**Kick-off: round robot vacuum cleaner**

Our client is a consumer brand that sells floor care through its own shops and has its goods made under contract. It wants a round robot vacuum cleaner for homes with hard floors, rugs and pets, sold as a premium product. Cost still counts on every piece. Plan for 500,000 a year.

What it must do:
- Turn on the spot between chair legs 400 mm apart. Soft cleaning parts may brush the legs.
- Pass under furniture with 105 mm of clear height.
- Weigh no more than 4.5 kg, and be carried in one hand.
- Travel at 0.3 m/s or more, and cross door strips 8 mm high.
- Clean for one hour on a charge and carry 0.2 kg of dirt.
- Sweep to within 10 mm of a skirting board.
- Feel furniture anywhere across its front half at 10 N or less.
- Stay off stairs, and stop its wheels when lifted.
- Let the owner clear long hair by hand, without tools.
- Let a repairer change a drive or the cleaning unit with a screwdriver and no soldering.
- Meet IEC 60335-2-2.

What it must fit:
- The brand's battery pack: NiMH, 14.4 V, 3 Ah, 140 x 47.5 x 45 mm, 700 g. A groove in one long side must decide which way round it goes in.
- The brand's dock: 22.5 V at 1.25 A, 38 kHz infrared beacons, and two contacts 87 mm apart. They meet the robot 53.5 mm behind its nose and 10 mm above the floor.
- A 5.5 x 2.1 mm charger plug.

The maker is a plastics moulder that also assembles appliances. It has no two-shot presses, and its lines assemble by hand with screwdrivers and small presses.

The designer's answer:

**Getting between the chair legs**

The 400 mm gap decides the plan. A round body turns in its own width only if the drive axle passes through its middle. With the axle 50 mm further back, a 353 mm body would sweep 2 x (176.5 + 50) = 453 mm. So the wheels go on the centre line, 235 mm apart, and the body is 353 mm across. That leaves 23 mm on each side.

The cleaning head takes the room between the wheels, the dirt bin the rear, and the battery the space ahead of the head, with a caster at the nose. There is no rear wheel, so the nose must stay heavy. The 0.7 kg pack sits 67 mm ahead of the axle and gives 0.46 N m. A bin of about 0.4 kg, some 110 mm behind it, takes nearly all of that back, and a full load of dirt another 0.2 N m. So the bumper, wheel motors, side brush and caster must outweigh the dirt, which is to be tested with a full bin.

I would like the fan in the chassis, to keep the bin light. But a 33 mm motor with its impeller needs about 42 mm upright, and there are only 15 mm between the head's roof and the top cover. Using the whole 105 mm of height would give 28 mm. So the fan goes in the bin and gets its current through two sprung contacts. Air then runs from the rollers through a short duct, the bin's mouth, two filters and the fan to slats at the rear.

**Drive**

The load case is the 8 mm strip. At 4.5 kg plus dirt, with a light nose, nearly half the weight stands on each drive wheel, 23 N. A 72 mm tyre meets the edge 22.6 mm ahead of its axle, so for a moment it needs 23 x 0.0226 = 0.52 N m.

The motor is a brushed 370 size, 8 mN m at 6,600 rpm. Three 12:34 spur stages would give about 0.14 N m, or 0.23 at the current limit, which is too little. Four give 64.4:1 and, at about 72% efficiency, 0.37 N m rated. The bridge's current limit allows 0.6, enough for the strip. Rated speed is 6,600 / 64.4 = 102 rpm, or 0.39 m/s.

The gear train is also the suspension arm. It is 55 mm long, with the motor lying on its pivot, so the motor's weight hardly swings. It drops 28 degrees, or 26 mm. Fixed wheels would hang in the air whenever the belly rode up on something higher than its 10 mm clearance. A spring of about 19 N on a 27.5 mm horn presses the tyre down with about 9.5 N at the top of its travel and 6 N at the bottom. A switch closes at the end of the drop, and that stops the wheels when the robot is lifted.

Modules rise from 0.5 to 0.8 along the train. At the current limit the last mesh carries 0.6 / 0.0136 = 44 N, which is why the limit is set at 0.85 A. Acetal and nylon gears alternate on 2 mm steel pins, and the axle runs in a bronze bush.

**Hair, rugs and skirting**

A bristle brush picks up well, but long hair winds into it and has to be cut out. I use two rubber rollers turning against each other, each 30 mm over its vanes and 31.5 mm apart, so the vane tips pass with 1.5 mm between them. One 385-size motor drives both through 6.3:1, at about 1,200 rpm unloaded. Each roller lifts out by hand once a hinged guard is open. One has a square drive end and the other a hexagonal one, so they can't be swapped.

The head hangs on four equal links and can rise 7 mm and sink 3. A 25 degree ramp at its front lets a strip push it up until the guard is flush with the underside.

The side brush reaches x = 111 + 63 = 174 mm, so it sweeps to 2.5 mm from a wall that the body touches on its right.

**Feeling furniture**

One bumper covers 186 degrees. Posts near its nose run in slots, so a frontal knock pushes it straight back by up to 5 mm, and a side knock swings it 1 degree and works one arm alone. Each arm's 3.1 N spring acts 32 mm from the pivot and the tip is 66 mm out, so the two arms hold the nose with about 3 N, rising to about 4.5 N at full travel. Flags on the arms break slotted optical switches, which have no contacts to wear.

**Making it**

At 500,000 a year nearly everything is injection moulded. Covers and chassis are ABS, the gear cases and the head's deck PC-ABS, and the guard, bin base and infrared windows polycarbonate. With no two-shot press, soft and clear areas are pieces of their own. The tyre is pressed in rubber and stretched over six keys and a rib on the rim, and the bumper's window is welded in. Left and right wheel housings and gear cases need separate moulds, while the gears and gear covers serve both sides. Contacts are stamped, pinions hobbed from brass, gaskets die-cut and the caster's stem cold headed. Motors, the side brush's gearmotor, filters, sensors, bushes and connectors are bought.

**Wiring, assembly and repair**

The main board lies flat over the head and battery, with its plugs round the edge. The wheel modules and the head each plug into a socket in the chassis roof as they are pushed home, lined up by two pegs. The side brush's gearmotor plugs in too, without pegs. The charging pads' lead carries 22.5 V, so the speaker beside it has a smaller connector that this plug can't enter.

Modules are built aside. Sensors, bumper arms and board go into the chassis, then the modules from below, the bin from behind and the top cover with its 14 screws. Bumper, bottom cover, battery and side brush follow. The faceplate clips on last and hides the cover's screws.

To change a wheel module, the repairer takes out the brush's screw, four in the battery door, two in the bottom cover and three in the module. That is slower than I'd like, but it keeps the underside closed.

**Check against the brief**

- Chair legs 400 mm apart: met, 353 mm.
- Height 105 mm: met, 92 mm over the infrared turret.
- Mass 4.5 kg: met on paper, at an estimated 3.8 kg. One-hand carrying: met, by a folding handle that leaves 113 x 51 mm for the hand; 37 N puts 2 MPa of shear on its two pins, each held at both ends.
- Speed 0.3 m/s: met, 0.39 m/s at rated load.
- Door strips of 8 mm: to be tested. The drive wheels have the torque, but need a grip of about 0.8 on the edge. That is all I reckon with below, so the tyres must get a grippier rubber or deeper lugs. The caster's fork, 6 mm above the floor, meets the strip first and slides up on its sloping rim. At a friction of 0.3 that takes a push of 1.8 times the caster's load. The 22 mm wheel then has 6 mm left to climb, which from rest takes 2 times the load. The motors could give 2 x 0.6 / 0.036 = 33 N, but the tyres slip first. At 3.8 kg, or 37 N, and a grip of 0.8 it climbs while it carries less than 0.8 x 37 / (2 + 0.8) = 10.6 N, which the light nose should keep to. Hung under the belly, 2.8 mm above the floor, the side brush's hub would land on a wide strip once the caster is over, and could strike a narrow one. So it sits 5.8 mm higher, in a recess of the bottom cover, and clears the strip by 8.6 - 8 = 0.6 mm, from which tolerances and the tyres' squash have still to be taken. Its gearmotor has a short neck, and its soft arms end 16 mm from the axis. From there long bristles slant down to the floor; how well they sweep is to be tested.
- One hour: met on paper. 43 Wh / 33 W = 1.3 h with a fresh pack.
- Dirt, 0.2 kg: to be tested. Fan and filter wells leave roughly a third of a litre, enough for grit, but fluff will fill it sooner.
- Skirting within 10 mm: met at 2.5 mm when touching, with the wall on the robot's right; missed on the left, where there is no brush. So the control program must keep every wall on the right. The distance kept while following a wall is to be tested.
- Touch at 10 N: met at the nose, 4.5 N. Friction on a side knock is to be tested.
- Stairs: four floor sensors, to be tested at full speed. Stopping when lifted: met by the drop switches, which are pressed 1.3 mm at full drop and close at 0.5.
- Hair by hand: missed at the side brush, whose hub is held by a screw. Before release it must be made to come off by hand. A snap on the shaft would do it, but its pull, and the room for its springs in a hub 7 mm high, have still to be worked out; its hold on a caught cord is to be tested. Rollers and caster come out without tools. How much still winds up is to be tested.
- Repair with a screwdriver: met, with four screws for the head, ten for a wheel module, and no wire to unsolder.
- Battery, dock and charger plug: met. The well is 142 mm long for the 140 mm pack, the pads lie 87 mm apart, 53.5 mm behind the nose and 10 mm up, and the socket is 5.5 x 2.1 mm. A rib in the battery well enters the pack's groove.
- IEC 60335-2-2: to be tested.
- Cost: not costed.

The changes required before release are not yet in the model, which still has the side brush's hub held by a screw.

Three points stay open. The wheel gears are sealed only by a flat joint, and the axle's bush is open to fine dust: the joint needs a gasket and the axle a felt washer like the rollers'. The rollers have no speed sensor, so a jam shows only as current, and the cut-out that acts on it is to be tested. The fan's 7 l/s at 0.6 kPa is an estimate until it is measured.

design.py (build123d, millimetres) builds the pieces and their assembly, and ends with product, the parts list, where each made piece names the folder of its shop programs. Its other words: bodies: what moves as one, the first standing still; joins: how the copies of a body hold; joints: a tree, each at 0 in the pose drawn; stops: copies that meet at the end of a range; loops: pins that close a linkage; couples: gears, screws, belts and cables; followers: pushed along until they touch; rolls: how it runs on the floor; springs: their two ends; cables: drawn only; order: each copy with the way it comes from, and how far; show: about six seconds of the product at work; along: threaded on before the wire is fixed; limbs: a latch, tab or flap that bends as part of its piece; yearly: how many are made in a year; spec: the ratings, loads, sizes and flows of such a product; drives: what moves each axis; tools: tool points with their payload. Part 1 of 4:

FILE: design.py
"""Round robot vacuum cleaner with two rubber rollers. +y is forward, +x the robot's right; the origin is on the floor under the wheel axle."""

import math
from math import cos, radians, sin, tan

from build123d import *


ADD, CUT, KEEP = Mode.ADD, Mode.SUBTRACT, Mode.INTERSECT
SIDES = (1, -1)  # right, left
FAR = 200  # beyond every piece


def pairs(*points):
    """Each point and its mirror image on the left."""
    return [(side * x, y) for x, y in points for side in SIDES]


def ahead(radius, angle, centre=(0, 0)):
    """The point at that radius, so many degrees to the right of straight ahead."""
    return centre[0] + radius * sin(radians(angle)), centre[1] + radius * cos(radians(angle))


def toward(start, distance, angle):
    return start[0] + distance * cos(radians(angle)), start[1] + distance * sin(radians(angle))


# ---- Mouldings and screws
draft = 0.6
lean = tan(radians(draft))
wall = 2
thin_wall = 1.8
gap = 0.3  # between mouldings that pass each other
slip = 0.1  # round a part that is clipped or glued into its seat
clip_t, clip_width, clip_barb = 1, 3, 0.35
tight = 0.04  # on diameter, where a piece is pressed in
lead_in = 0.3  # chamfer at the mouth of a bore and on the end of a peg
stretch = 0.98  # a soft sleeve's bore, as a share of its seat
small_screw, small_hole, small_boss, small_cup = 2.2, 2.5, 4.8, 4.8
big_screw, big_hole, big_boss, big_cup = 2.9, 3.2, 6, 6.4

# ---- Skin
body_r = 176.5
top_z = 80
height = 92
clearance = 10  # under the bottom cover
skirt_z = 22  # lower edge of bumper and skirts
shell, rim_t, deck_t = 2.8, 2.2, 2.4  # side wall, rim and top cover
rim_r, rim_z, shoulder_z, shoulder_round = 156, 79.6, 75.3, 3.5
faceplate_r = 150.3
ring_r, ring_inner_r, ring_z = 107.8, 103.6, 80.8
lens_r, lens_z, lens_edge_z = 83.8, 81, 79.3
grip_y, grip_facet = (63, 85), 6
deck_z = top_z - wall  # the top cover's upper face
deck_under = deck_z - deck_t
ledge_z, ledge_r = 75, 160  # the top cover's shelf under the bumper
ledge_slots = ((31, 39), (70, 80))  # degrees from the nose
recess_z = 73.5  # floor of the handle's recess
body_edge = ((rim_r, -3.5), (180, -19.3))
bumper_edge = ((rim_r, 2.5), (180, -12.3))
chamfer_r, chamfer_z = 145, 20  # the underside rises from that radius to that height
release_corner, release_heel = (37, -152), (51, -172)
release_r = 157
scoop = [(31, -143.5, 6), (41, -149), release_corner]
receiver_y, receiver_r, collar_r = 159.5, 9.6, 11
receiver_notch_y = 152.5
receiver_screws = pairs((5.6, receiver_y))

# ---- Controls
main_button_d, key_size, key_pitch, key_y = 37, (18.5, 6), 24, -52.5
keys = [((k - 1.5) * key_pitch, key_y) for k in range(4)]
buttons = [(0, 0), *keys]
button_z, button_seat_z, button_travel, button_flange = 81.6, 76.8, 0.6, 1.5
stem_d, stem_z = 2.6, 71.6
tact_size, tact_height, tact_travel, tact_plunger_d = (5.2, 5.2, 1.2), 1.5, 0.3, 2
guide_z = (72.2, 73.7)
button_board_z, button_board_t = 68.6, 1.2
button_board_top = button_board_z + button_board_t
button_board_size = (-54, 54, -59, 26)
lens_screws = pairs((46, 18), (46, -38))
display, display_size = (0, -36), (40.2, 12.8, 7)  # the clock and the lamps shine through the dark lens
day_lamps, status_lamps, lamp_window_d = [(6 * k, -25.5) for k in range(-3, 4)], pairs((27, -36), (35, -36)), 3
handle_axis, handle_pin_d, handle_pin_x, handle_swing = (5.9, 75.3), 2.5, (75.5, 105.5), 90
hooks = [(96, 98), (120, -72)]  # faceplate hooks
hook_width, hook_t, hook_z, barb = 8, 1.3, 70, 0.4

# ---- Chassis
floor_z, floor_t, cover_t = 22.3, 2.8, 2.6
floor_top = floor_z + floor_t
floor_r, floor_rear_r = 168.5, 173.2
roof_z, bin_roof_z = 57.7, 64.8
roof_top, bin_roof_top = roof_z + floor_t, bin_roof_z + floor_t
bay_x, bay_y = 103, (-62, 38)
rail_x = 98.5  # the ledges that carry the bin
well_x, well_y, well_roof_z = 71, (39.8, 91.8), 58.3
pocket_x, pocket_y, pocket_z = (104.8, 149.6), (-41, 73.4), 67.8
pocket_motor_x, pocket_chamfer = 73.2, 6.5
hump_x, hump_y, hump_z = (108.6, 126.6), 24, 73.6  # 1.3 over the stretched tyre
post_z = 73.4
tall_posts = pairs((28, 112), (62, 110), (131, -56), (115, -86))
short_posts, roof_posts = pairs((116, 34), (116, -33)), pairs((70, -124))
cover_screws = tall_posts + short_posts + roof_posts
rib = 1.8
board_z, board_t = 63.3, 1.6
board_top = board_z + board_t
board_x, board_y = (72, 99), (78, 36, -49)  # front and rear half widths; front edge, shoulders, rear edge
board_screws = pairs((92, -30), (92, 28), (48, 58), (42, -12)) + [(0, -42)]
sheet_t, sheet_y = 0.25, 62.5
centre_post, centre_post_d = (0, 46), 6
wheel_screws = [(82, 78), (133, 78), (138, -45.6)]
head_screws = pairs((28, 30.5), (68, -55.5))
module_pegs, head_pegs, peg_d = [(95, 47), (144.5, -22)], pairs((21, 31)), 3  # they lead each module onto its socket
bottom_screws, door_screws = pairs((116, -58)), pairs((55, 100))
bottom_boss_z, door_boss_z = 14.6, 16.6
well_screws, well_rim_z, well_screw_z, door_ear = pairs((40, 40.4)), door_boss_z, 12.4, 14  # they draw the battery door's rear ears up to the chassis
pads, pad_size, pad_t, pad_leg = pairs((43.5, 123)), (15, 19), 0.4, (5, 6)
cliffs = [(152, 18), (160.5, 81), (152, -18), (160.5, -81)]  # radius, degrees from the nose
cliff_size, cliff_z = (20, 7.4), 15.5
speaker, speaker_d = (-92, 100), 28
speaker_holes = [speaker] + [toward(speaker, 8, 60 * k) for k in range(6)]
socket_x, socket_y, socket_size, socket_axis, charger_hole_d = 162, -51, (14, 9, 11), 6.5, 11.5
battery_size, battery_z = (140, 47.5, 45), clearance + cover_t  # 6 x 2 sub-C cells (23 x 43) with straps, insulators and wrap
battery_y = well_y[1] - 0.8 - battery_size[1] / 2
battery_key_x, battery_key_r = 23, 4  # a groove between two cells of the pack's front takes a rib of the well, so that it goes in one way only
terminal_y, terminal_size = 71, (9, 10, 0.3)
battery_leaves = [(x, 87) for x in (-29, -15, 15, 29)]
leaf_t, leaf_width, leaf_base, leaf_drop, leaf_angle, leaf_tip, leaf_bend_r = 0.3, 6, 9, 7, 30, 5, 1.2
# A leaf is stamped leaf_free degrees steeper than it sits (1.5 at its nose) and stands leaf_press lower still: 1.8 of preload at 1.2 N/mm, 2.2 N
leaf_free, leaf_press = 7, 0.3
battery_leaf_z = battery_z + battery_size[2] + terminal_size[2] + leaf_drop - leaf_press

# ---- Plugs round the main board (place on the edge, degrees from the nose, ways)
plugs = {
    "battery": (0, board_y[0], 0, 4), "receiver": (40.5, board_y[0], 0, 6), "pads": (-42.5, board_y[0], 0, 2), "side brush": (66, board_y[0], 0, 2), "speaker": (-66, board_y[0], 0, 2),
    "head": (82, board_y[2], 180, 8), "fan": (-61, board_y[2], 180, 2), "charger": (66, board_y[2], 180, 2),
}
for hand, side in zip(("right", "left"), SIDES):
    plugs |= {
        f"{hand} lights": (side * 22, board_y[0], 0, 8), f"{hand} floor": (side * 55, board_y[0], 0, 5), f"{hand} wheel": (side * board_x[0], 59, side * 90, 8),
        f"{hand} cliff": (side * board_x[0], 43.5, side * 90, 4),
    }
plug_pitch, plug_depth_in, plug_out, plug_h = 2, 7.6, 2, 4.8  # JST PH, side entry
battery_pitch, battery_plug_size, battery_plug_out = 3, (15.6, 9.9, 4.4), 8  # Molex Micro-Fit 3.0, right angle
speaker_pitch, speaker_plug_size, speaker_plug_out = 1.25, (4.25, 5.5, 3.5), 1.2  # Molex PicoBlade, right angle: too small to take the charging pads' plug
key_contacts, key_ways, key_contact_pitch = (-28, 19), 6, 2.54  # sprung pins that meet pads under the button board as the top cover goes on

# ---- Bumper
bumper_travel, bumper_yaw = 5, 1
bumper_centre = (0, -bumper_travel)  # the middle of the bumper when it is pushed in
strip_r, strip_z = 162, 18.5
strip_screw_r, strip_boss = 172, 5.2
strip_screws = pairs(*(ahead(strip_screw_r, angle) for angle in (7, 21, 42, 66, 84)))
bumper_boss_z = 30
# Two pins near the nose run in slots. A knock on one side swings the bumper about them, so that this side moves in and back and works its arm alone
nose_guide, side_guide, guide_d = (68, 140), (159, 6), 4
guides = pairs(side_guide, nose_guide)
bumper_rock = nose_guide[0] * sin(radians(bumper_yaw))  # how far the nose gives at the full swing
window_x, window_z = 158, (46, 64)
arm_pivot, arm_z, arm_post_d = (28, 153), (33, 38), 5.6
arm_tip_r, arm_tip_angle, arm_half = 2.6, 33.5, 1.7
arm_spring_x, arm_spring_y, spigot_length = 60, (128, 143), 3
bump_switch, bump_switch_size = (80, 129), (13, 6.4, 13)
bump_slot, flag_x, flag_y = 5, 80.7, 130  # the flag breaks the beam after 1 of its 3.5; a knock on the flank moves it by 2
carrier_z, carrier_r, carrier_angle = 48, (156.5, 168.5), 57
carrier_screws = pairs(arm_pivot, (112.5, 113))
proximity_angles, dock_angles = (-52, -34, -17, 17, 34, 52), (-4, 4)
proximity_size, dock_size, receiver_size = (18, 7, 5.8), (5, 4, 7.5), (5, 4, 8.8)
proximity_r, proximity_eye, baffle_r = 162.5, 6, 171.4  # emitter and receiver look out on either side of a baffle that reaches to the pushed-in window
receiver_plug_y, receiver_plug_size = 156, (8, 4.6, 6)

# ---- Drive wheels
wheel_r, wheel_width, track, wheel_rim_r, rim_draft, lug_count = 36, 14.5, 235, 31, 1, 24
tyre_keys, tyre_key, rim_rib = 6, (1, 3), (1.2, 2)  # height, width
tyre_stretch = 0.99  # the tyre grows by 0.3 on its rim
case_x, case_depth, case_r, case_front = 127, 16, 16.4, 64
pinion_teeth, wheel_teeth, shift = 12, 34, 0.3
pinion_width, knurl, coarse_knurl = 4, 0.04, 0.15  # a knurl stands so much proud, on diameter: for a reamed pinion, and for a moulded hole
stage_modules = (0.5, 0.5, 0.6, 0.8)
stage_planes = ((2.3, 4.3), (4.7, 7.2), (7.6, 10.6), (11, 15.5))  # each stage's wheel, from the case's inner face
stage_u = [sum(stage_modules[k:]) * (pinion_teeth + wheel_teeth) / 2 for k in range(5)]  # motor, three gear pins, axle
arm_length, arm_swing = stage_u[0], 28
gear_pin_length, gear_pin_starts = 14, (0.8, 0.8, 3)  # each lies captive between blind holes
gear_pin_d, gear_bore, pivot_d, pivot_bore = 2, 2.15, 3, 3.2
case_screws = [(38, 13.6), (38, -13.6), (-17.8, 0)]
barrel_r, barrel_length, cap_end = 14.4, 38, -50
axle_d, axle_hex, axle_end, axle_bush = 7.8, 6.6, -11, (8, 11, 8)  # the nylon axle has room to swell in its bush
horn_v, horn_half, horn_post_d = 27.5, 6, 4
wheel_spring_x, spring_anchor_y = 137, -34
shelf_z = wheel_r + case_r
shelf_top = shelf_z + wall
# The horn meets the shelf's edge when the wheel has dropped
shelf_edge_y = arm_length - horn_half / cos(radians(arm_swing)) - (shelf_top - wheel_r) * tan(radians(arm_swing))
drop_switch, drop_switch_size, drop_switch_travel, plunger_z = (129.2, 32.6), (5.8, 6.5, 12.8), 2, 2.6
# Brushed motors: can diameter, can length, front boss, shaft, shaft length, screw spacing, screw
motor_370, motor_360, motor_385 = (24.4, 30.8, 6.4, 2, 7, 17, 3), (27.7, 32.6, 10, 2.3, 11, 16, 2.5), (27.7, 37.8, 10, 2.3, 8, 16, 2.5)
hall_angles = (112.5, 247.5)  # 135 degrees apart round four poles: the two channels are in quadrature

# ---- Caster
caster, caster_well_r, caster_well_z = (0, 137), 23, 33
caster_r, caster_width, caster_trail = 11, 14, 7.5
caster_collar = (6, 0.8)  # diameter, height: the fork bears on the chassis well inside its trail, so that it swivels freely
caster_stem_d, caster_stem_z, caster_groove, stem_head = 4, (25, 57.5), (3.3, 52.5, 54.3), (7, 1.6)
caster_bearing_z = 44  # the socket is solid up to here, and slit above
# A sensor in the well's roof sees the wheel turn through a window in the fork; half of the tread is printed black for it
stasis, stasis_size, stasis_z = (0, 126.5), (10.2, 5.8, 10), 28

# ---- Side brush
brush, brush_reach, brush_angle = (111, 91), 63, 14
brush_motor, brush_case_r, brush_screw = (88, 103), 14.5, (90.7, 80.1)
brush_shaft, brush_hub_r, brush_hub_z, brush_arm_r, brush_arm_z, tuft_root = 5, 12, (8.6, 15.6), 16, 13, (2.4, 6)  # the hub clears a door strip 8 high
brush_recess_r, brush_roof_z = 34, (15.9, 17.3)  # the bottom cover's recess for the brush, and its roof

# ---- Cleaning head
roller_z, roller_pitch, roller_x = 15.3, 31.5, (-82.5, 77.5)
roller_y = (-2, -2 - roller_pitch)
rollers = [(y, roller_z) for y in roller_y]
valley_y = sum(roller_y) / 2
tube_r, tube_bore_r, vane_r, vane_count, vane_twist, roller_hub = 12.5, 11.5, 15, 6, 40, 16
tube_key = (1.3, 1.2)  # height, width
roller_shaft_d, roller_shaft_x, plug_t, plug_depth, peg_length = 4, (-89.5, 79.5), 1.6, 6, 8.9
peg_flats = {4: 6.6, 6: 7.2}  # across the flats of the square and the hexagonal peg
cap_x, cap_stub, cap_bush = -84.5, 9, (4.05, 7, 5)
arch_r, deck_foot_z = vane_r + 1, 8
deck_top = roller_z + arch_r + thin_wall
deck_x, plate_x = (-93.6, 83), 96
head_module, head_teeth, head_small_teeth, head_large_teeth = 0.8, 24, 14, 44
mesh = head_module * head_teeth
idlers = [(valley_y + side * mesh / 2, roller_z + math.sqrt(mesh**2 - (roller_pitch - mesh) ** 2 / 4)) for side in SIDES]
reducer = toward(idlers[0], head_module * (head_teeth + head_small_teeth) / 2, 10)
motor_angle = 6
roller_motor = toward(reducer, stage_modules[0] * (pinion_teeth + head_large_teeth) / 2, motor_angle)
gearbox_r, gearbox_depth, head_planes = 12.7, 11.2, ((2.4, 5.4), (6.6, 10.6))
hub_bush, hub_felt, stub_bush, felt_w = (12, 16, 4), (11.6, 15, 1.2), (4, 7, 3), 1.2  # bore, outside, length
journal_play = 0.15  # on diameter, off a moulded acetal journal in its bronze bush
socket_hub_d, socket_stub_d = hub_bush[0] - journal_play, stub_bush[0] - journal_play
plate_screws = [(17.2, 13), (-52.7, 13), (valley_y, 24)]
gearbox_screws = [(valley_y, 5.8), (valley_y, 44.5), (14.8, 19.3)]
# One link above the other keeps the deck level. They trail from above, so that a push from the front lifts it, until the guard is flush with the underside
link_length, link_stubs, link_t, link_rake, link_swing = 26, ((4, 27), (0, 43)), 3, 8, (-15.5, 7)
deck_rise, deck_drop = (link_length * abs(sin(radians(link_rake + angle)) - sin(radians(link_rake))) for angle in link_swing)
stop_pin, deck_buffers = (-10, 35), pairs((54, -24))
frame_x, frame_y, frame_z = (99.5, 102.3), (-61.6, 37.6), (21, 51)
deck_spring_x, deck_eye_z, eye_bar = 72, 27, 1.6  # on the side of the motor and gearbox
duct_x, duct_y, duct_z = 58, (-57, -4), 47.5
throat_y = (-29, -6.7)
duct_screws = pairs((62.5, valley_y))
mouth_x, mouth_z, gasket_width, gasket_t = 56, (35, 45.5), 3.2, 3
guard_z, guard_axis, guard_swing = (3, 6), (24, 11), 100
ramp_y, ramp_angle, latch_foot = (15, 32), 25, 1.4  # the ramp at the head's front ends above the underside
ramp_z = guard_z[0] + (ramp_y[1] - ramp_y[0]) * tan(radians(ramp_angle))
latch_x, latch_width, latch_z, latch_swing = 45, 8, 16, 6
bin_eye, bin_eye_size = (80, 38), 7
spot_face = 0.4  # under the end plate's screws

# ---- Connectors that mate as a module is pushed home (place, angle)
connectors = {"right wheel": ((80, 61.5), 90), "left wheel": ((-80, 61.5), 90), "head": ((82, -55), 0), "side brush": (brush_motor, 0)}
connector_size, connector_z, tongue_size, tongue_z = (12, 5), (49.4, 64), (9, 1.6), 60.5  # connector_z: the wire ends of header and socket
connector_pitch = 1.4

# ---- Bin
bin_front, bin_x, bin_r, bin_wall = -62.2, 102.2, 175.6, 2.5
divider_z, bin_top_z = 49, 64
bin_screws = pairs((88, -80), (64, -146))
door_y, door_axis, door_swing = (-65.6, -63.6), (-65.2, 47.3), 90
door_half_x, door_catch_y, door_catch_z, door_catch_swing = 95.1, -73, (16, 22), 4
fan, fan_r, fan_floor_z, eye_r, tower_r = (0, -117), 32, 24, 18.5, 21.5  # 7 l/s at 0.6 kPa
scroll_r, tongue_angle, scroll_wall = (35, 48), 245, 2.2  # the scroll widens anticlockwise, from its tongue to the outlet on the left
exhaust_x, exhaust_y = 34.5, -146
impeller_z, blade_count = (14.6, 23.3), 11
filters, filter_size, pleats = pairs((66, -112.5)), (52, 46, 16), 14  # one over each half of the bin, 370 cm2 of paper together
filter_seal, filter_play, lid_gasket_t = (2.4, 3), 1.7, 1  # foam: its width and height round the filter, and the gap that it fills
bin_pads, bin_leaves = pairs((26, -82)), pairs((26, -67))
bin_leaf_z = bin_top_z + pad_t + leaf_drop - leaf_press
lever_axis, lever_z, lever_x, lever_swing = (-84, 69.25), (68, 70.5), 12, 2.5
catch_y, catch_z = -146, 73.5
lever_screws, lever_spring, lever_well_z = pairs((17, -102)), (0, -143), 58
bin_travel = 125


# ---- Outlines and features


def outline(*corners):
    """A closed outline through corners (x, y), or (x, y, radius) where it is rounded."""
    face = Face(Wire.make_polygon([corner[:2] for corner in corners]))
    for x, y, radius in (corner for corner in corners if len(corner) == 3 and corner[2]):
        face = face.fillet_2d(radius, [face.vertices().sort_by_distance((x, y, 0))[0]])
    return Sketch([face if face.normal_at().Z > 0 else -face])


def symmetric(*corners):
    """The outline whose right half runs through these corners."""
    return outline(*corners, *((-corner[0], *corner[1:]) for corner in reversed(corners)))


def rect(x0, x1, y0, y1, radius=0):
    return outline((x0, y0, radius), (x1, y0, radius), (x1, y1, radius), (x0, y1, radius))


def patch(centre, size, more=0, radius=0):
    """A rectangle about a centre, grown by more all round."""
    half_x, half_y = size[0] / 2 + more, size[1] / 2 + more
    return rect(centre[0] - half_x, centre[0] + half_x, centre[1] - half_y, centre[1] + half_y, radius)


def disc(radius, centre=(0, 0)):
    return Sketch([Face(Wire.make_circle(radius, Plane((*centre, 0))))])


def wedge(first, last, centre=(0, 0)):
    """All that lies between two directions, in degrees to the right of straight ahead."""
    return outline(centre, *(ahead(3 * FAR, first + (last - first) * k / 2, centre) for k in range(3)))


def around(points, radius):
    """All that lies within radius of a line or a convex polygon."""
    wire = Wire.make_polygon(points, close=len(points) > 2)
    face = Face(wire.offset_2d(radius))
    return Sketch([face if face.normal_at().Z > 0 else -face])


def flats(count, across):
    """A regular polygon, across its flats."""
    return outline(*(toward((0, 0), across / 2 / cos(math.pi / count), (k + 0.5) * 360 / count) for k in range(count)))


def both(shape):
    """The outline and its mirror image on the left."""
    return Sketch([*shape.faces(), *shape.mirror(Plane.YZ).faces()])


def facing(radius, angle, centre=(0, 0), z=0):
    """The place at that radius and angle from the nose, its +y pointing outward."""
    return Pos(*ahead(radius, angle, centre), z) * Rot(Z=-angle)


def teeth(count, module, offset=0.0):
    """A spur gear's outline: 20 degree involute flanks, 0.1 of backlash in a pair, a tooth on +x."""
    pitch = module * count / 2
    base, root, tip = pitch * cos(radians(20)), pitch - module * (1.25 - offset), pitch + module * (1 + offset)
    involute = lambda r: tan(math.acos(min(base / r, 1))) - math.acos(min(base / r, 1))
    half = lambda r: math.degrees((math.pi * module / 2 + 2 * offset * module * tan(radians(20)) - 0.05) / (2 * pitch) + involute(pitch) - involute(r))
    foot = base if base > root + 0.1 else root
    edges = []
    for k in range(count):
        at = lambda r, side, step=0: toward((0, 0), r, (k + step) * 360 / count + side * half(r))
        middle = (foot + tip) / 2
        edges += [Edge.make_three_point_arc(at(foot, side), at(middle, side), at(tip, side)) for side in SIDES]
        edges += [Edge.make_line(at(tip, -1), at(tip, 1)), Edge.make_line(at(root, 1), at(root, -1, 1))]
        edges += [Edge.make_line(at(root, side), at(foot, side)) for side in SIDES if foot > root]
    face = Face(Wire(edges))
    return Sketch([face if face.normal_at().Z > 0 else -face])


def meshed(driver, driver_teeth, driver_turn, follower, follower_teeth):
    """How far the follower is turned so that its gap takes the driver's tooth."""
    way = math.degrees(math.atan2(follower[1] - driver[1], follower[0] - driver[0]))
    return way + 180 + 180 / follower_teeth - (driver_turn - way) * driver_teeth / follower_teeth


class Prism(BasePartObject):
    """An outline extruded from z0 to z1. It narrows on its way by taper, the draft."""

    def __init__(self, plan, z0, z1, taper=draft, mode=ADD):
        way, solids = Vector(0, 0, z1 - z0), []
        for face in plan.faces():
            solid = Solid.extrude(face.moved(Pos(Z=z0)), way)
            walls = [side for side in solid.faces() if abs(side.normal_at().Z) < 1e-6]
            solids.append(solid.draft(walls, Plane((0, 0, z0), z_dir=way), taper) if taper else solid)
        super().__init__(Part(solids), mode=mode)


class Plate(Prism):
    """An outline extruded without draft: a floor, or an opening through one."""

    def __init__(self, plan, z0, z1, mode=ADD):
        super().__init__(plan, z0, z1, 0, mode)


class Boss(BasePartObject):
    """Round bosses or recesses of diameter d at z0, which narrow toward z1 by taper."""

    def __init__(self, d, z0, z1, at=((0, 0),), taper=draft, mode=ADD):
        length = abs(z1 - z0)
        planes = [Plane((x, y, z0), x_dir=(1, 1, 0), z_dir=(0, 0, z1 - z0)) for x, y in at]
        end_r = d / 2 - length * tan(radians(taper))
        solids = [Solid.make_cone(d / 2, end_r, length, plane) if taper else Solid.make_cylinder(d / 2, length, plane) for plane in planes]
        super().__init__(Part(solids), mode=mode)


class Round(Boss):
    """Plain cylinders."""

    def __init__(self, d, z0, z1, at=((0, 0),), mode=ADD):
        super().__init__(d, z0, z1, at, 0, mode)


class Bore(Boss):
    """Plain round holes."""

    def __init__(self, d, z0, z1, at=((0, 0),)):
        super().__init__(d, z0, z1, at, 0, CUT)


class LeadIn(Boss):
    """The chamfer at the mouth z0 of holes that run toward z1."""

    def __init__(self, d, z0, z1, at=((0, 0),), size=lead_in):
        super().__init__(d + 2 * size, z0, z0 + math.copysign(size + 0.2, z1 - z0), at, 45, CUT)


class Pilot(BasePartObject):
    """Cored holes for thread-forming screws, from their chamfered mouth at z0."""

    def __init__(self, screw, z0, z1, at):
        r, depth = 0.4 * screw, abs(z1 - z0)
        pin = Solid.revolve(outline((0, 0), (r + lead_in, 0), (r, lead_in), (r - depth * lean, depth), (0, depth)).face().moved(Plane.YZ.location), 360, Axis.Z)
        super().__init__(Part([pin.moved(Plane((x, y, z0), x_dir=(1, 1, 0), z_dir=(0, 0, z1 - z0)).location) for x, y in at]), mode=CUT)


class Peg(BasePartObject):
    """Round pegs of diameter d at their chamfered end z1; taper: their draft."""

    def __init__(self, d, z0, z1, at=((0, 0),), taper=0, size=lead_in):
        r, length = d / 2, abs(z1 - z0)
        peg = Solid.revolve(outline((0, 0), (r + length * tan(radians(taper)), 0), (r, length - size), (r - size, length), (0, length)).face().moved(Plane.YZ.location), 360, Axis.Z)
        super().__init__(Part([peg.moved(Plane((x, y, z0), x_dir=(1, 1, 0), z_dir=(0, 0, z1 - z0)).location) for x, y in at]), mode=ADD)


class Turned(BasePartObject):
    """A profile of corners (r, z) revolved about z; within: an outline to which it is trimmed."""

    def __init__(self, *corners, within=None, mode=ADD):
        solid = Solid.revolve(outline(*corners).face().moved(Plane.YZ.location), 360, Axis.Z)
        if within:
            solid = solid & Part([Solid.extrude(face.moved(Pos(Z=-FAR)), (0, 0, 2 * FAR)) for face in within.faces()])
        super().__init__(Part(solid.solids()), mode=mode)


def across(side=1, x=0):
    """The place whose z runs along the product's x, outward on that side; its x is the product's y."""
    return Plane((x, 0, 0), x_dir=(0, 1, 0), z_dir=(side, 0, 0)).location


REARWARD = Plane.XZ.location  # its z runs along -y, its y is up
OVER = Rot(X=180)


def hook_profile(x, root_z, catch_z, ramp):
    """A hook that hangs from root_z, its barb outward under catch_z. It lets go over a ramp, so many degrees from the pull."""
    crest_x, crest_z = x + slip + barb, catch_z - barb / tan(radians(ramp))
    return outline((x - hook_t - 0.1, root_z), (x, root_z), (x, catch_z + slip / tan(radians(ramp))), (crest_x, crest_z), (crest_x, crest_z - 0.4), (x - 0.4, catch_z - 3), (x - hook_t + 0.1, catch_z - 3))


def clip_windows(size, bottom, seat_z, mode=ADD):
    """The room under the barbs of a part's two clips, open through the floor."""
    half = size[0] / 2
    return Prism(both(rect(half - 1.8, half + gap, -clip_width / 2 - 0.2, clip_width / 2 + 0.2)), bottom, seat_z + size[2] + slip, mode=mode)


def clipped_seat(size, bottom, seat_z, rim_h):
    """A rim that locates a part, and two clips that snap over its ends."""
    half, top = size[0] / 2, seat_z + size[2] + slip
    rim = patch((0, 0), size, slip + 1.2) - patch((0, 0), size, slip)
    Plate(rim - both(rect(half, FAR, -clip_width / 2 - 0.8, clip_width / 2 + 0.8)), seat_z, seat_z + rim_h)
    Prism(both(rect(half - clip_barb - size[2] * lean, half + gap + clip_t, -clip_width / 2, clip_width / 2)), seat_z, top + 2)
    with Locations(REARWARD):
        Plate(symmetric((half - clip_barb - 0.1, top + gap), (half + 0.4, top + 2.1)), -clip_width / 2, clip_width / 2, CUT)
    clip_windows(size, bottom, seat_z, CUT)


def connector_place(name):
    at, angle = connectors[name]
    return Pos(*at) * Rot(Z=angle)


def connector_plan(name, more=slip):
    return connector_place(name) * patch((0, 0), connector_size, more)


def side_r(z, inset=0):
    """The radius of the body's side wall at that height."""
    return body_r - inset - (z - skirt_z) * lean


def under_z(r):
    """The height of the underside at that radius."""
    return clearance + max(r - chamfer_r, 0) * (chamfer_z - clearance) / (body_r - chamfer_r)


def rim_profile(bottom=skirt_z):
    """The rim and side wall in section, from the top of the inner edge round to its underside."""
    inner_z = shoulder_z - 1.7
    return [(rim_r, rim_z), (side_r(shoulder_z), shoulder_z, shoulder_round), (side_r(bottom), bottom), (side_r(bottom, shell), bottom), (side_r(inner_z, shell), inner_z, 1.5)]


def behind(edge):
    """All that lies behind a slanted seam and its mirror image."""
    return symmetric(*edge, (FAR, edge[1][1]), (FAR, -FAR))


def in_front_of(edge):
    return symmetric(*edge, (FAR, edge[1][1]), (FAR, FAR))


# ---- Top


def handle_recess(more=0):
    """The plan of the recess for the handle and for the fingers in front of it."""
    island = disc(lens_r - more) & rect(-FAR, FAR, -FAR, grip_y[0] - gap - more)
    return (disc(ring_inner_r + more) & rect(-FAR, FAR, -more, FAR)) - island


def release_notch(more=0):
    corner, heel = ((x + more, y) for x, y in (release_corner, release_heel))
    return symmetric(corner, heel, (heel[0], -FAR)) - disc(release_r - more)


def scoop_plan():
    return symmetric(*scoop, (release_corner[0], -170))


def make_top_cover():
    return_wall = outline((rim_r + 3, -5.5), (173.9, -15.4), (173.6, -18.4), (rim_r + 3, -8.6))
    with BuildPart() as cover:
        Round(2 * faceplate_r, deck_under, deck_z)
        Turned((faceplate_r - wall, deck_z), (faceplate_r, deck_z), (faceplate_r, ledge_z), (ledge_r, ledge_z), (ledge_r, ledge_z - wall), (faceplate_r - wall, ledge_z - wall), within=in_front_of(body_edge))
        Turned((faceplate_r - 1, deck_z), (faceplate_r + gap, deck_z), (faceplate_r + gap, 79), (rim_r - 0.6, 79), *rim_profile(), (rim_r, rim_z - rim_t), (152, deck_under), (faceplate_r - 1, deck_under), within=behind(body_edge))
        with BuildPart():
            Prism(both(return_wall), rim_z - 1, floor_top + gap)
            Turned((0, 0), (body_r, 0), (body_r, shoulder_z - 1.4), (rim_r, rim_z - 1.2), (0, rim_z - 1.2), mode=KEEP)
        Prism(rect(-bay_x - gap, bay_x + gap, -FAR, -100), skirt_z - 1, bin_top_z + 0.5, mode=CUT)  # the bin's opening
        Plate(handle_recess(wall), recess_z - wall, deck_under)
        Prism(handle_recess(), deck_z, recess_z, mode=CUT)
        # Finger scoop and notch for the bin release; the scoop's underside is the bin's catch
        Plate(rect(-43, 43, -160, catch_y) & disc(release_r + 1), catch_z, deck_z)
        with BuildPart(mode=CUT):
            with Locations(across()):
                Plate(outline((scoop[0][1], deck_z), (-170, 73), (-170, 85), (scoop[0][1], 85)), -50, 50)
            Plate(scoop_plan(), 70, 85, KEEP)
        Plate(release_notch(), bin_top_z, top_z, CUT)
        # Dish behind the receiver, and the way for its screws and lead
        Plate(disc(collar_r + wall, (0, receiver_notch_y)) & disc(faceplate_r - 1), ledge_z - wall, deck_under)
        Bore(2 * collar_r, ledge_z, top_z, [(0, receiver_notch_y)])
        Plate(rect(-8.4, 8.4, 151.8, 170), 70, top_z, CUT)
        for first, last in ledge_slots:
            Plate(both((disc(rim_r) - disc(rim_r - 2.5)) & wedge(first, last)), 70, top_z, CUT)
        # Openings for the buttons and the lens's bosses
        Plate(disc(main_button_d / 2 + 2) + rect(-2.2, 2.2, 0, main_button_d / 2 + 4), 70, top_z, CUT)
        Round(centre_post_d, deck_z, rim_z, [centre_post])  # locates the lens
        Plate(patch((0, key_y), (3 * key_pitch + key_size[0], key_size[1]), 2.5, 3), 70, top_z, CUT)
        Bore(small_boss + gap, 70, top_z, lens_screws)
        Plate(patch(display, display_size, 0.5, 0.5), 70, top_z, CUT)
        Bore(lamp_window_d, 70, top_z, day_lamps + status_lamps)
        # Saddles for the handle's pins, open below, and windows for its heels
        Plate(both(rect(lens_r + 0.2, ring_inner_r - 0.2, 0.2, 2 * handle_axis[0])), 70, recess_z, CUT)
        saddle = around([handle_axis, (handle_axis[0], 60)], handle_pin_d / 2 + 0.1)
        with Locations(across()):
            Plate(saddle, 44, handle_pin_x[1] + 1, CUT)
            Plate(saddle, -44, -handle_pin_x[1] - 1, CUT)
        # Sunk screw seats, catches for the faceplate and ribs
        Boss(big_cup + 3.2, deck_under, post_z, cover_screws)
        Boss(big_cup, deck_z, post_z + wall, cover_screws, mode=CUT)
        Bore(big_hole, 70, top_z, cover_screws)
        for x, y in hooks:
            Prism(both(rect(x + 0.1, x + 1.7, y - 5, y + 5)), deck_under, hook_z)
            Plate(both(rect(x - hook_t - 0.8, x + 0.1, y - hook_width / 2 - 0.2, y + hook_width / 2 + 0.2)), deck_under, top_z, CUT)
        for angle in (22, 38, 52, 125, 142, 160):
            Prism(both(facing(0, angle) * rect(-0.7, 0.7, 108, faceplate_r - 4)), deck_under, post_z - 1)
        with Locations(across()):
            Bore(charger_hole_d, 160, 175, [(socket_y, floor_top + socket_axis)])  # for the charger's plug
    return cover.part


def make_faceplate():
    inner_r = ring_r + 0.2
    with BuildPart() as faceplate:
        Turned((inner_r, top_z), (faceplate_r, top_z, 0.8), (faceplate_r, deck_z), (inner_r + 2, deck_z), (inner_r + 2, deck_z + 1), (inner_r, deck_z + 1))
        Bore(2 * collar_r, deck_z, top_z, [(0, receiver_notch_y)])
        Plate(scoop_plan(), deck_z, top_z, CUT)
        for x, y in hooks:
            with Locations(REARWARD):
                Plate(both(hook_profile(x, deck_z, hook_z, 45)), -y - hook_width / 2, -y + hook_width / 2)
    return faceplate.part


def make_trim_ring():
    with BuildPart() as ring:
        Turned((ring_inner_r, deck_z), (ring_inner_r, ring_z - 1), (ring_inner_r + 1.8, ring_z, 1.5), (ring_r, ring_z - 0.3, 0.4), (ring_r, deck_z + 1), (ring_r + 2, deck_z + 1), (ring_r + 2, deck_z))
    return ring.part


def key_plan(more=0, centre=(0, 0)):
    reach = (key_size[0] - key_size[1]) / 2
    return around([(centre[0] - reach, centre[1]), (centre[0] + reach, centre[1])], key_size[1] / 2 + more)


def make_lens():
    edge_r, seat_z = ring_inner_r - 2 * gap, button_board_top
    with BuildPart() as lens:
        Turned((0, deck_z), (0, lens_z), (lens_r - 0.5, lens_z), (lens_r, lens_z - 0.5), (lens_r, deck_z), within=rect(-FAR, FAR, -FAR, grip_y[0] - gap))
        Turned((lens_r - 1, deck_z), (lens_r - 1, lens_z - 0.5), (lens_r, lens_z - 0.5), (edge_r, lens_edge_z), (edge_r, deck_z), within=rect(-FAR, FAR, -FAR, -0.2))
        Bore(main_button_d + 0.5, deck_z, lens_z)
        for key in keys:
            Plate(key_plan(0.25, key), deck_z, lens_z, CUT)
        Boss(small_boss, deck_z, seat_z, lens_screws)
        Pilot(small_screw, seat_z, seat_z + 7, lens_screws)
        Bore(centre_post_d + 0.2, deck_z, rim_z + 0.1, [centre_post])
    return lens.part


def make_handle():
    inner_r, outer_r, bottom = lens_r + 0.9, ring_inner_r - 0.5, recess_z
    heel_r = lens_z - handle_axis[1]

    def plan(inset):
        island = disc(inner_r + inset) & rect(-FAR, FAR, -FAR, grip_y[0] + inset)
        return (disc(outer_r - inset) & rect(-FAR, FAR, 12 if inset else 0.2, grip_y[1] - inset)) - island

    with BuildPart() as handle:
        Prism(plan(0), bottom, lens_z)
        with BuildPart(mode=CUT):  # the arms slope outward like the lens's border; the grip stays flat
            Turned((lens_r, lens_z - 0.5), (ring_inner_r, lens_edge_z), (ring_inner_r, 85), (lens_r, 85), within=rect(-FAR, FAR, -1, grip_y[0] + 0.5))
            with Locations(across()):  # a facet leads up from each arm to the grip
                Plate(outline((grip_y[0] - grip_facet, lens_edge_z - 0.1), (grip_y[0], lens_z), (grip_y[1], lens_z), (grip_y[1], lens_edge_z - 0.1)), -FAR, FAR, CUT)
        Prism(plan(thin_wall), bottom, lens_edge_z - 1.4, mode=CUT)
        with Locations(across()):
            Plate(rect(-1, handle_axis[0], handle_axis[1], 85) - disc(heel_r, handle_axis), -FAR, FAR, CUT)
            for side in SIDES:
                Round(5.6, side * (inner_r + 1), side * (outer_r - 1.5), [handle_axis])
            Bore(handle_pin_d, -FAR, FAR, [handle_axis])
        Prism(both(rect(inner_r + 3.5, outer_r - 4, 2.4, 10.2)), 70, 77.5, mode=CUT)
    return handle.part


def make_main_button():
    r, top, flange = main_button_d / 2, button_z - button_seat_z, deck_z - button_seat_z
    with BuildPart() as button:
        Turned((0, top), (r - 0.05, top, 0.8), (r, flange), (r + button_flange, flange), (r + button_flange, 0), (r - 1.5, 0), (r - 1.6, top - 1.6), (0, top - 1.6))
        Boss(4.6, top - 1.6, 0)  # spring seat and stem
        Boss(stem_d, 0, stem_z - button_seat_z)
        Plate(rect(-2, 2, r, r + 3.5), 0, flange)  # keeps it from turning
    return button.part


def make_key():
    top, flange = button_z + 0.2 - button_seat_z, deck_z - button_seat_z
    with BuildPart() as key:
        Plate(key_plan(button_flange), 0, flange)
        Prism(key_plan(), flange, top)
        fillet(key.faces().sort_by(Axis.Z)[-1].edges(), 0.9)
        Prism(both(rect(2.6, 7, -1.6, 1.6, 0.8)), 0, top - 1.6, mode=CUT)
        Boss(stem_d, 0, stem_z - button_seat_z)
    return key.part


def make_button_guide():
    """The clear guard over the switches: it seats the buttons' springs and holds the handle's pins up.."""
    low, high = guide_z
    plan = rect(-56, 56, -61, 28, 5)
    stop_z = button_seat_z - button_travel - gap  # takes a hard push once the switch has bottomed
    with BuildPart() as guide:
        Plate(plan, low, high)
        Plate(plan - rect(-54.5, 54.5, -59.5, 26.5, 3.5), high, deck_under)
        Plate(both(rect(55, lens_r - 3, handle_axis[0] - 6, handle_axis[0] + 6, 2)), low, handle_axis[1] - handle_pin_d / 2 - 0.1)
        Round(small_boss + 3.3, button_board_top, low, lens_screws)
        Plate(disc(main_button_d / 2 + 1) - disc(main_button_d / 2 - 0.5), high, stop_z)
        for x, y in keys:
            with Locations((x, y)):
                Plate(both(rect(7.6, 9, -3, 3)), high, stop_z)
        Bore(small_boss + 0.2, 60, top_z, lens_screws)
        Bore(stem_d + gap, low, high, buttons)
        Plate(patch(display, display_size, 0.5, 0.5), low, high, CUT)
    return guide.part


def make_button_board():
    with BuildPart() as board:
        Plate(rect(*button_board_size, 3), 0, button_board_t)
        Bore(small_hole, 0, button_board_t, lens_screws)
    return board.part


# ---- Bumper


def make_bumper():
    lip_z, collar_z = ledge_z + gap, rim_z - rim_t
    with BuildPart() as bumper:
        Turned(*rim_profile(), (rim_r + 1.7, collar_z - 0.4), (rim_r + 1.7, lip_z), (rim_r, lip_z), within=in_front_of(bumper_edge))
        Boss(2 * collar_r, lip_z + gap, top_z + 0.4, [(0, receiver_y)])
        Plate(rect(-collar_r, collar_r, 145, 165), lip_z, collar_z - 0.4, CUT)
        Bore(2 * receiver_r + 0.2, top_z - 1, top_z + 1, [(0, receiver_y)])
        Bore(small_hole, 70, top_z, receiver_screws)
        Plate(patch((0, receiver_y - 3.2), (5, 8.4), 0, 0.5), 70, top_z, CUT)  # passes the receiver's plug; the receiver stands on its front edge
        Boss(strip_boss, skirt_z, bumper_boss_z, strip_screws)
        Pilot(small_screw, skirt_z, bumper_boss_z - 1.5, strip_screws)
        Plate(rect(-window_x, window_x, 50, FAR), *window_z, CUT)
    return bumper.part


def make_bumper_window():
    """The dark pane that the infrared sensors look through.."""
    low, high, lap = window_z[0] + 0.1, window_z[1] - 0.1, 2
    back_r = side_r(low, shell) - 1.3
    with BuildPart() as window:
        Turned((back_r, low), (side_r(low), low), (side_r(high), high), (back_r + 0.25, high), within=rect(-FAR, FAR, 0, FAR))
        for z0, z1, r in ((low - lap, low, back_r), (high, high + lap, back_r + 0.25)):
            Turned((r, z0), (side_r(z0, shell), z0), (side_r(z1, shell), z1), (r, z1), within=rect(-FAR, FAR, 0, FAR))
        Prism(rect(0.1 - window_x, window_x - 0.1, 0, FAR), low - lap, high + lap, mode=KEEP)
    return window.part


def make_bumper_strip():
    with BuildPart() as strip:
        Turned((strip_r, skirt_z), (body_r, skirt_z), (body_r, strip_z + 1.5), (body_r - 1.5, strip_z), (strip_r, strip_z), within=in_front_of(bumper_edge))
        Plate(both(disc(167.6) & wedge(58, 86)), strip_z, skirt_z, CUT)  # round the wheel modules and cliff sensors
        Bore(2 * caster_well_r + 4, strip_z, skirt_z, [(0, caster[1] + bumper_travel)])
        for x, y in guides:
            reach = 167 / math.hypot(x, y)
            Plate(around([(x, y), (x * reach, y * reach)], 3.5), skirt_z - wall, skirt_z)
        Peg(guide_d, skirt_z, floor_top, guides, size=0.5)
        Bore(small_cup, strip_z, strip_z + thin_wall, strip_screws)
        Bore(small_hole, strip_z, skirt_z, strip_screws)
    return strip.part


def make_turret():
    """The receiver's tinted cup, from its floor."""
    tall = height - 2 - (top_z - 1)
    bosses = [(x, y - receiver_y) for x, y in receiver_screws]
    with BuildPart() as turret:
        Boss(2 * receiver_r, tall, 0, taper=1)
        Boss(2 * receiver_r - 3, tall, 1.5, taper=1, mode=CUT)
        Boss(small_boss + 0.6, 1.5, 6, bosses, 1)
        Pilot(small_screw, 0, 6, bosses)
        Plate(patch((0, 0), receiver_size, -tight / 2), 0, 1.5, CUT)
    return turret.part


def make_turret_cap():
    """Its cone turns the light down onto the receiver."""
    plug_r = receiver_r - 1.5 + tight / 2
    with BuildPart() as cap:
        Turned((0, 2), (receiver_r, 2, 0.8), (receiver_r, 0), (plug_r, 0), (plug_r - 0.03, -1.7), (plug_r - 0.3, -2), (plug_r - 1.2, -2), (plug_r - 1.3, 0), (3, 0), (0, -2))
    return cap.part


# ---- Chassis and underside


def wheel_pocket(more=0):
    (x0, x1), (y0, y1), cut = pocket_x, pocket_y, pocket_chamfer - more * tan(radians(22.5))
    return outline((x0 - more, y0 - more), (x1 + more, y0 - more), (x1 + more, y1 - cut), (x1 - cut, y1 + more), (x0 - more, y1 + more))


def motor_pocket(more=0):
    return rect(pocket_motor_x - more, pocket_x[0] + 5, well_y[0] - more, pocket_y[1] + more)


def battery_well(more=0):
    return rect(-well_x - more, well_x + more, well_y[0] - more, well_y[1] + more)


def cliff_plan(more=0):
    return Sketch([face for place in cliffs for face in (facing(*place) * patch((0, 0), cliff_size, more, 2 + more)).faces()])


def pad_slots(centre):
    """The two slots for a contact pad's legs."""
    x, y = centre
    return Sketch([patch((x, y + end * (pad_size[1] / 2 - 0.5)), (pad_leg[0] + 2 * slip, 1.2)).face() for end in SIDES])


def swung(point, way):
    """Where a point of the bumper lies at its full swing; way 1 is that from a knock on the left."""
    place = Pos(0, nose_guide[1] - bumper_rock) * Rot(Z=way * bumper_yaw) * Pos(point[0], point[1] - nose_guide[1])
    return place.position.X, place.position.Y


def arm_front(more):
    """All that lies ahead of the right bumper arm at rest."""
    angle = math.degrees(math.atan2(arm_tip[1] - arm_pivot[1], arm_tip[0] - arm_pivot[0]))
    return Pos(*arm_pivot) * Rot(Z=angle) * rect(0, FAR, arm_half + more, FAR)


def spigot_profile(root, tip, middle):
    """A flat, pointed tongue that enters the end of a bumper spring."""
    half, shoulder = 2, tip - math.copysign(1, tip - root)
    return outline((root, middle - half), (shoulder, middle - half), (tip, middle - 1), (tip, middle + 1), (shoulder, middle + half), (root, middle + half))


def spigot_windows():
    return both(rect(arm_spring_x - 1.5, arm_spring_x + 1.5, arm_spring_y[0], arm_spring_y[0] + spigot_length + 0.5))


socket_place = Pos(socket_x - socket_size[0] / 2, socket_y)
clipped_parts = [(Pos(*at), bump_switch_size) for at in pairs(bump_switch)] + [(socket_place * Rot(Z=90), (socket_size[1], socket_size[0], socket_size[2]))]

def make_chassis():
    t = floor_t
    floor = disc(floor_r, bumper_centre) + (disc(floor_rear_r) & rect(-FAR, FAR, -FAR, -22))
    brush_line = [brush, brush_motor]
    floor += both(disc(strip_screw_r - strip_boss / 2, bumper_centre) & (wedge(5, 9, bumper_centre) + wedge(19, 23, bumper_centre)))  # stops for the bumper
    floor -= both(rect(165.9, FAR, 7, 22, 2))  # for its last screws' bosses
    wheel_bosses, ear_z = pairs(*wheel_screws) + [brush_screw], frame_z[1]
    with BuildPart() as chassis:
        Plate(floor - rect(-rail_x, rail_x, -FAR, bay_y[0]), floor_z, floor_top)
        # The pockets' outsides
        Prism(rect(-bay_x - t, bay_x + t, bay_y[0], bay_y[1] + t) + battery_well(t) + both(motor_pocket(t)), floor_top, roof_top)
        Prism(both(wheel_pocket(t)), floor_top, pocket_z + t)
        Prism(both(rect(hump_x[0] - t, hump_x[1] + t, -hump_y - t, hump_y + t)), pocket_z + t, hump_z + thin_wall)
        Prism(around(brush_line, brush_case_r + 0.5 + t), floor_top, 34 + t)
        Boss(2 * (brush_case_r - 1 + t), 34 + t, roof_top, [brush_motor])
        Prism(outline((well_x, well_y[1] + 1), (well_x + 2, well_y[1] - 1), (well_x + 7, well_y[1] + 3), (well_x + 4, well_y[1] + 6)), floor_top, roof_top - 1)
        Boss(2 * (caster_well_r + t), floor_top, caster_well_z + t, [caster])
        Boss(big_boss, floor_top, 32, wheel_bosses)
        # Walls round the edge, and ribs that tie them and the posts to the pockets
        front_wall = disc(floor_r, bumper_centre) - disc(floor_r - t, bumper_centre)
        Prism(front_wall & wedge(-60, 60, bumper_centre), floor_top, arm_z[0] - 1)
        Prism(both(front_wall & wedge(71, 80, bumper_centre)), floor_top, pocket_z)
        Prism(both((disc(floor_rear_r) - disc(floor_rear_r - t)) & rect(bay_x + 9, FAR, -FAR, -22)) - patch((socket_x, socket_y), (40, 14)), floor_top, pocket_z + t)
        Prism(both(rect(bay_x, bay_x + t, -136.5, bay_y[0] + 1.5)), floor_top, bin_roof_top)
        (front_x, front_y), (side_x, side_y), (rear_x, _), (_, rear_y) = tall_posts[::2]
        rib_along = lambda x, y0, y1: both(rect(x - rib / 2, x + rib / 2, y0, y1))
        rib_across = lambda y, x0, x1: both(rect(x0, x1, y - rib / 2, y + rib / 2))
        for plan in (rib_along(front_x, well_y[1], front_y), rib_along(side_x, well_y[1], side_y), rib_along(rear_x, rear_y, pocket_y[0]), rib_across(rear_y, bay_x + 1, 148.5), rib_across(-28, pocket_x[1], 169.5)):
            Prism(plan, floor_top, 55, 0.5)
        with BuildPart():  # under the floor, down to the bottom cover
            Prism(disc(caster_well_r + rib, caster) - disc(caster_well_r, caster), floor_z, 13)
            Prism(rib_along(rear_x + 8, -94, -54) + rib_across(rear_y + 12, bay_x + 3, 150), floor_z, 13)
            Prism(rib_along(pocket_x[1] + 2, -36, 52), floor_z, 13)
            Turned(*under_body(cover_t + gap), mode=CUT)
        # The pockets, open below
        Prism(rect(-bay_x, bay_x, bay_y[0] - 1, bay_y[1]), floor_z, roof_z, mode=CUT)
        Prism(battery_well(), floor_z, well_roof_z, mode=CUT)
        Prism(both(motor_pocket()), floor_z, roof_z, mode=CUT)
        Prism(both(wheel_pocket()), floor_z, pocket_z, mode=CUT)
        Prism(both(rect(*hump_x, -hump_y, hump_y)), pocket_z, hump_z, mode=CUT)
        Prism(around(brush_line, brush_case_r + 0.5), floor_z, 34, mode=CUT)
        Boss(2 * (brush_case_r - 1), 34, roof_z, [brush_motor], mode=CUT)
        Boss(2 * caster_well_r, floor_z, caster_well_z, [caster], mode=CUT)
        Pilot(big_screw, floor_z, 30.5, wheel_bosses)
        with Locations(across()):  # for the roller motor, when the deck is right up
            Round(motor_385[0] + 0.8, deck_x[1] - motor_385[1] - 1, deck_x[1] + 1, [(roller_motor[0], roller_motor[1] + deck_rise)], CUT)
        Plate(both(rect(100, ring_inner_r, -2, 14)), pocket_z + 1, top_z, CUT)  # for the handle's heels
        # Roof over the bin, with a bay for its release lever and bosses for its contacts
        roof_x, riser_y = rail_x - 1, bay_y[0] + 0.5
        bin_roof = (disc(floor_rear_r - 2) & rect(-roof_x, roof_x, -FAR, riser_y + 2.3)) - symmetric((37, -72, 4), (37, -140, 6), (54, -150), (54, -FAR))
        Prism(rect(-roof_x, roof_x, riser_y - 1, riser_y + 2.4), roof_z, bin_roof_z)
        Prism(rect(-rail_x, rail_x, -FAR, riser_y), roof_z, bin_roof_z, mode=CUT)
        Plate(bin_roof, bin_roof_z, bin_roof_top)
        for x in range(46, 95, 12):
            Prism(both(rect(x - rib / 2, x + rib / 2, -138, -74)), bin_roof_top, post_z - 2)
            Plate(both(rect(x - rib / 2, x + rib / 2, -138, -66)), bin_roof_z - 0.3, bin_roof_z)  # runners for the bin
        Boss(small_boss, bin_roof_top, bin_leaf_z, bin_leaves)
        Pilot(small_screw, bin_leaf_z, bin_roof_z, bin_leaves)
        # Battery well: rim, key rib, contact bosses and their windows
        Prism(battery_well(thin_wall) - battery_well(), floor_z, well_rim_z)
        Boss(small_boss + 0.5, well_roof_z, well_rim_z, well_screws, 0.5)
        Pilot(small_screw, well_rim_z, floor_z + 0.8, well_screws)
        Prism(rect(battery_key_x - 1.1, battery_key_x + 1.1, well_y[1] - battery_key_r, well_y[1] + 0.5), well_roof_z, floor_z, 0.5)
        Boss(small_boss, roof_top, battery_leaf_z, battery_leaves)
        Pilot(small_screw, battery_leaf_z, roof_z, battery_leaves)
        Plate(both(rect(10, 34, 63, 83, 2)), roof_z, roof_top, CUT)
        # Posts for the top cover, hollow from below
        Boss(8.4, floor_top, post_z, tall_posts)
        Boss(5, floor_z, 63, tall_posts, mode=CUT)
        Boss(big_boss, pocket_z + t, post_z, short_posts)
        Boss(big_boss, pocket_z, 64, short_posts)
        Boss(big_boss, bin_roof_top, post_z, roof_posts)
        Pilot(big_screw, post_z, 65.2, tall_posts + short_posts)
        Pilot(big_screw, post_z, bin_roof_z, roof_posts)
        Boss(centre_post_d, roof_top, deck_under, [centre_post])
        # Bosses for the board, the head and the bottom cover
        Boss(small_boss, roof_top, board_z, board_screws)
        Pilot(small_screw, board_z, roof_z, board_screws)
        Boss(big_boss, roof_z, ear_z, head_screws)
        Peg(peg_d, roof_z, ear_z - wall - 2, head_pegs, draft, 0.8)
        for at, top, tip in zip(module_pegs, (roof_z, pocket_z), (shelf_z - 1, shelf_z + 0.2)):
            Peg(peg_d, top, tip, pairs(at), draft, 0.8)
        Pilot(big_screw, ear_z, roof_z + 1.5, head_screws)
        Boss(small_boss, roof_z, duct_z + deck_rise + 0.2, deck_buffers)  # they back up the deck's stop pins
        Boss(big_boss, floor_z, bottom_boss_z, bottom_screws)
        Pilot(big_screw, bottom_boss_z, floor_z + 0.8, bottom_screws)
        Boss(big_boss, floor_z, door_boss_z, door_screws)
        Boss(big_boss, floor_top, 28, door_screws)
        Pilot(big_screw, door_boss_z, 26.5, door_screws)
        # Caster socket: two sprung halves whose bead snaps into the stem's groove
        socket_top, (groove_d, groove_low, groove_high) = caster_stem_z[1] - 1, caster_groove
        with Locations(caster):
            Boss(9, caster_well_z + t, caster_bearing_z)
            Boss(6.8, caster_bearing_z, socket_top)
            Boss(caster_stem_d + 0.45, caster_well_z, groove_low - 0.3, taper=0.5, mode=CUT)
            Turned((0, groove_low - 0.3), (caster_stem_d / 2, groove_low - 0.3), (groove_d / 2 + 0.05, groove_low + 0.2), (groove_d / 2 + 0.05, groove_high - 0.6), (caster_stem_d / 2 + 0.1, groove_high + 0.1), (caster_stem_d / 2 + 0.1, socket_top), (0, socket_top), mode=CUT)
            Prism(rect(-0.75, 0.75, -5, 5), socket_top, caster_bearing_z, mode=CUT)
        Plate(patch(stasis, stasis_size, slip / 2), caster_well_z, caster_well_z + t, CUT)
        # Pedestals for the charging pads
        for centre in pads:
            Prism(patch(centre, pad_size, 3, 2) & patch(centre, (pad_size[0] + 2, FAR)), floor_z, clearance + pad_t)
            Prism(patch(centre, (pad_size[0] - 1.6, pad_size[1] + 2.4)), floor_top, clearance + pad_t + wall, mode=CUT)
            Plate(pad_slots(centre), clearance, floor_z, CUT)
        # Bumper: guide slots, the arms' posts and spring seats, posts for the sensor carrier
        (x, y), play = nose_guide, 0.2
        Plate(both(around([(x, y - play), (x, y - bumper_travel - gap)], guide_d / 2 + play)), floor_z, floor_top, CUT)
        Plate(both(around([swung(side_guide, 1), swung(side_guide, -1), (side_guide[0], side_guide[1] - bumper_travel - gap)], guide_d / 2 + 0.02) + disc(guide_d / 2 + gap, side_guide)), floor_z, floor_top, CUT)
        Prism(both(front_wall & arm_front(0.05) & rect(57, 62, 0, FAR)), arm_z[0] - 2, arm_z[1])  # keeps the arm in, and its spring pressed, while the bumper is off
        Boss(8.4, floor_top, arm_z[0] - 0.1, carrier_screws[:2])
        Boss(arm_post_d, arm_z[0] - 0.1, carrier_z, carrier_screws[:2])
        Boss(7, floor_top, carrier_z, carrier_screws[2:])
        Boss(4, floor_z, arm_z[0] - 2, carrier_screws[:2], mode=CUT)
        Boss(3, floor_z, carrier_z - 8, carrier_screws[2:], mode=CUT)
        Pilot(small_screw, carrier_z, carrier_z - 6, carrier_screws)
        seat = rect(arm_spring_x - 4.5, arm_spring_x + 4.5, arm_spring_y[0] - wall, arm_spring_y[0] + 3) - rect(arm_spring_x - 3, arm_spring_x + 3, arm_spring_y[0], FAR)
        Prism(both(seat), floor_top, arm_z[1] + 1.5)
        with Locations(across()):
            for side in SIDES:
                Plate(spigot_profile(arm_spring_y[0] - 0.5, arm_spring_y[0] + spigot_length, sum(arm_z) / 2), side * (arm_spring_x - 0.7), side * (arm_spring_x + 0.7))
        Plate(spigot_windows(), floor_z, floor_top, CUT)
        # Seats for the bump switches, charging socket, cliff sensors, speaker and the modules' sockets
        for place, size in clipped_parts:
            with Locations(place):
                clipped_seat(size, floor_z, floor_top, 3)
        back = -socket_size[0] / 2 - slip
        Prism(socket_place * rect(back - 3, back, -socket_size[1] / 2, socket_size[1] / 2), floor_top, floor_top + 9)  # takes the plug's push
        Plate(cliff_plan(slip), floor_z, floor_top, CUT)
        Plate(disc(speaker_d / 2 + 1.5, speaker) - disc(speaker_d / 2 + 0.15, speaker), floor_top, floor_top + 3)
        Bore(speaker_d - 6, floor_z, floor_top, [speaker])
        for name in connectors:
            Plate(connector_plan(name), roof_z, roof_top, CUT)
    return chassis.part


def board_plan():
    (narrow, wide), (front, shoulder, rear) = board_x, board_y
    return symmetric((narrow, front, 2), (narrow, shoulder, 2), (wide, shoulder, 2), (wide, rear, 2))


def make_insulating_sheet():
    """It lies under the board, over the bosses."""
    with BuildPart() as sheet:
        Plate(board_plan() & rect(-FAR, FAR, -FAR, sheet_y), 0, sheet_t)
        Bore(small_boss + gap, 0, sheet_t, board_screws)
        Bore(centre_post_d + gap, 0, sheet_t, [centre_post])
    return sheet.part


def make_main_board():
    with BuildPart() as board:
        Plate(board_plan(), 0, board_t)
        Bore(small_hole, 0, board_t, board_screws)
        Bore(centre_post_d + gap, 0, board_t, [centre_post])
        Bore(2.4, 0, board_t, pairs((2.35, board_y[0] - 4.6)))  # for the battery plug's pegs
    return board.part


def door_plan(more=0):
    return symmetric((63 + more, 107 + more, 6), (63 + more, 92 + more), (well_x + 1 + more, 92 + more, 3), (well_x + 1 + more, 43 - more, 3))


def door_ears(more=0, rear=bay_y[1], front=43.2):
    x = well_screws[0][0]
    return both(rect(x - door_ear / 2 - more, x + door_ear / 2 + more, rear, front))


def well_screw_recesses():
    x, y = well_screws[0]
    return both(rect(x - 2.3, x + 2.3, bay_y[1] - 1, y) + disc(2.3, (x, y)))
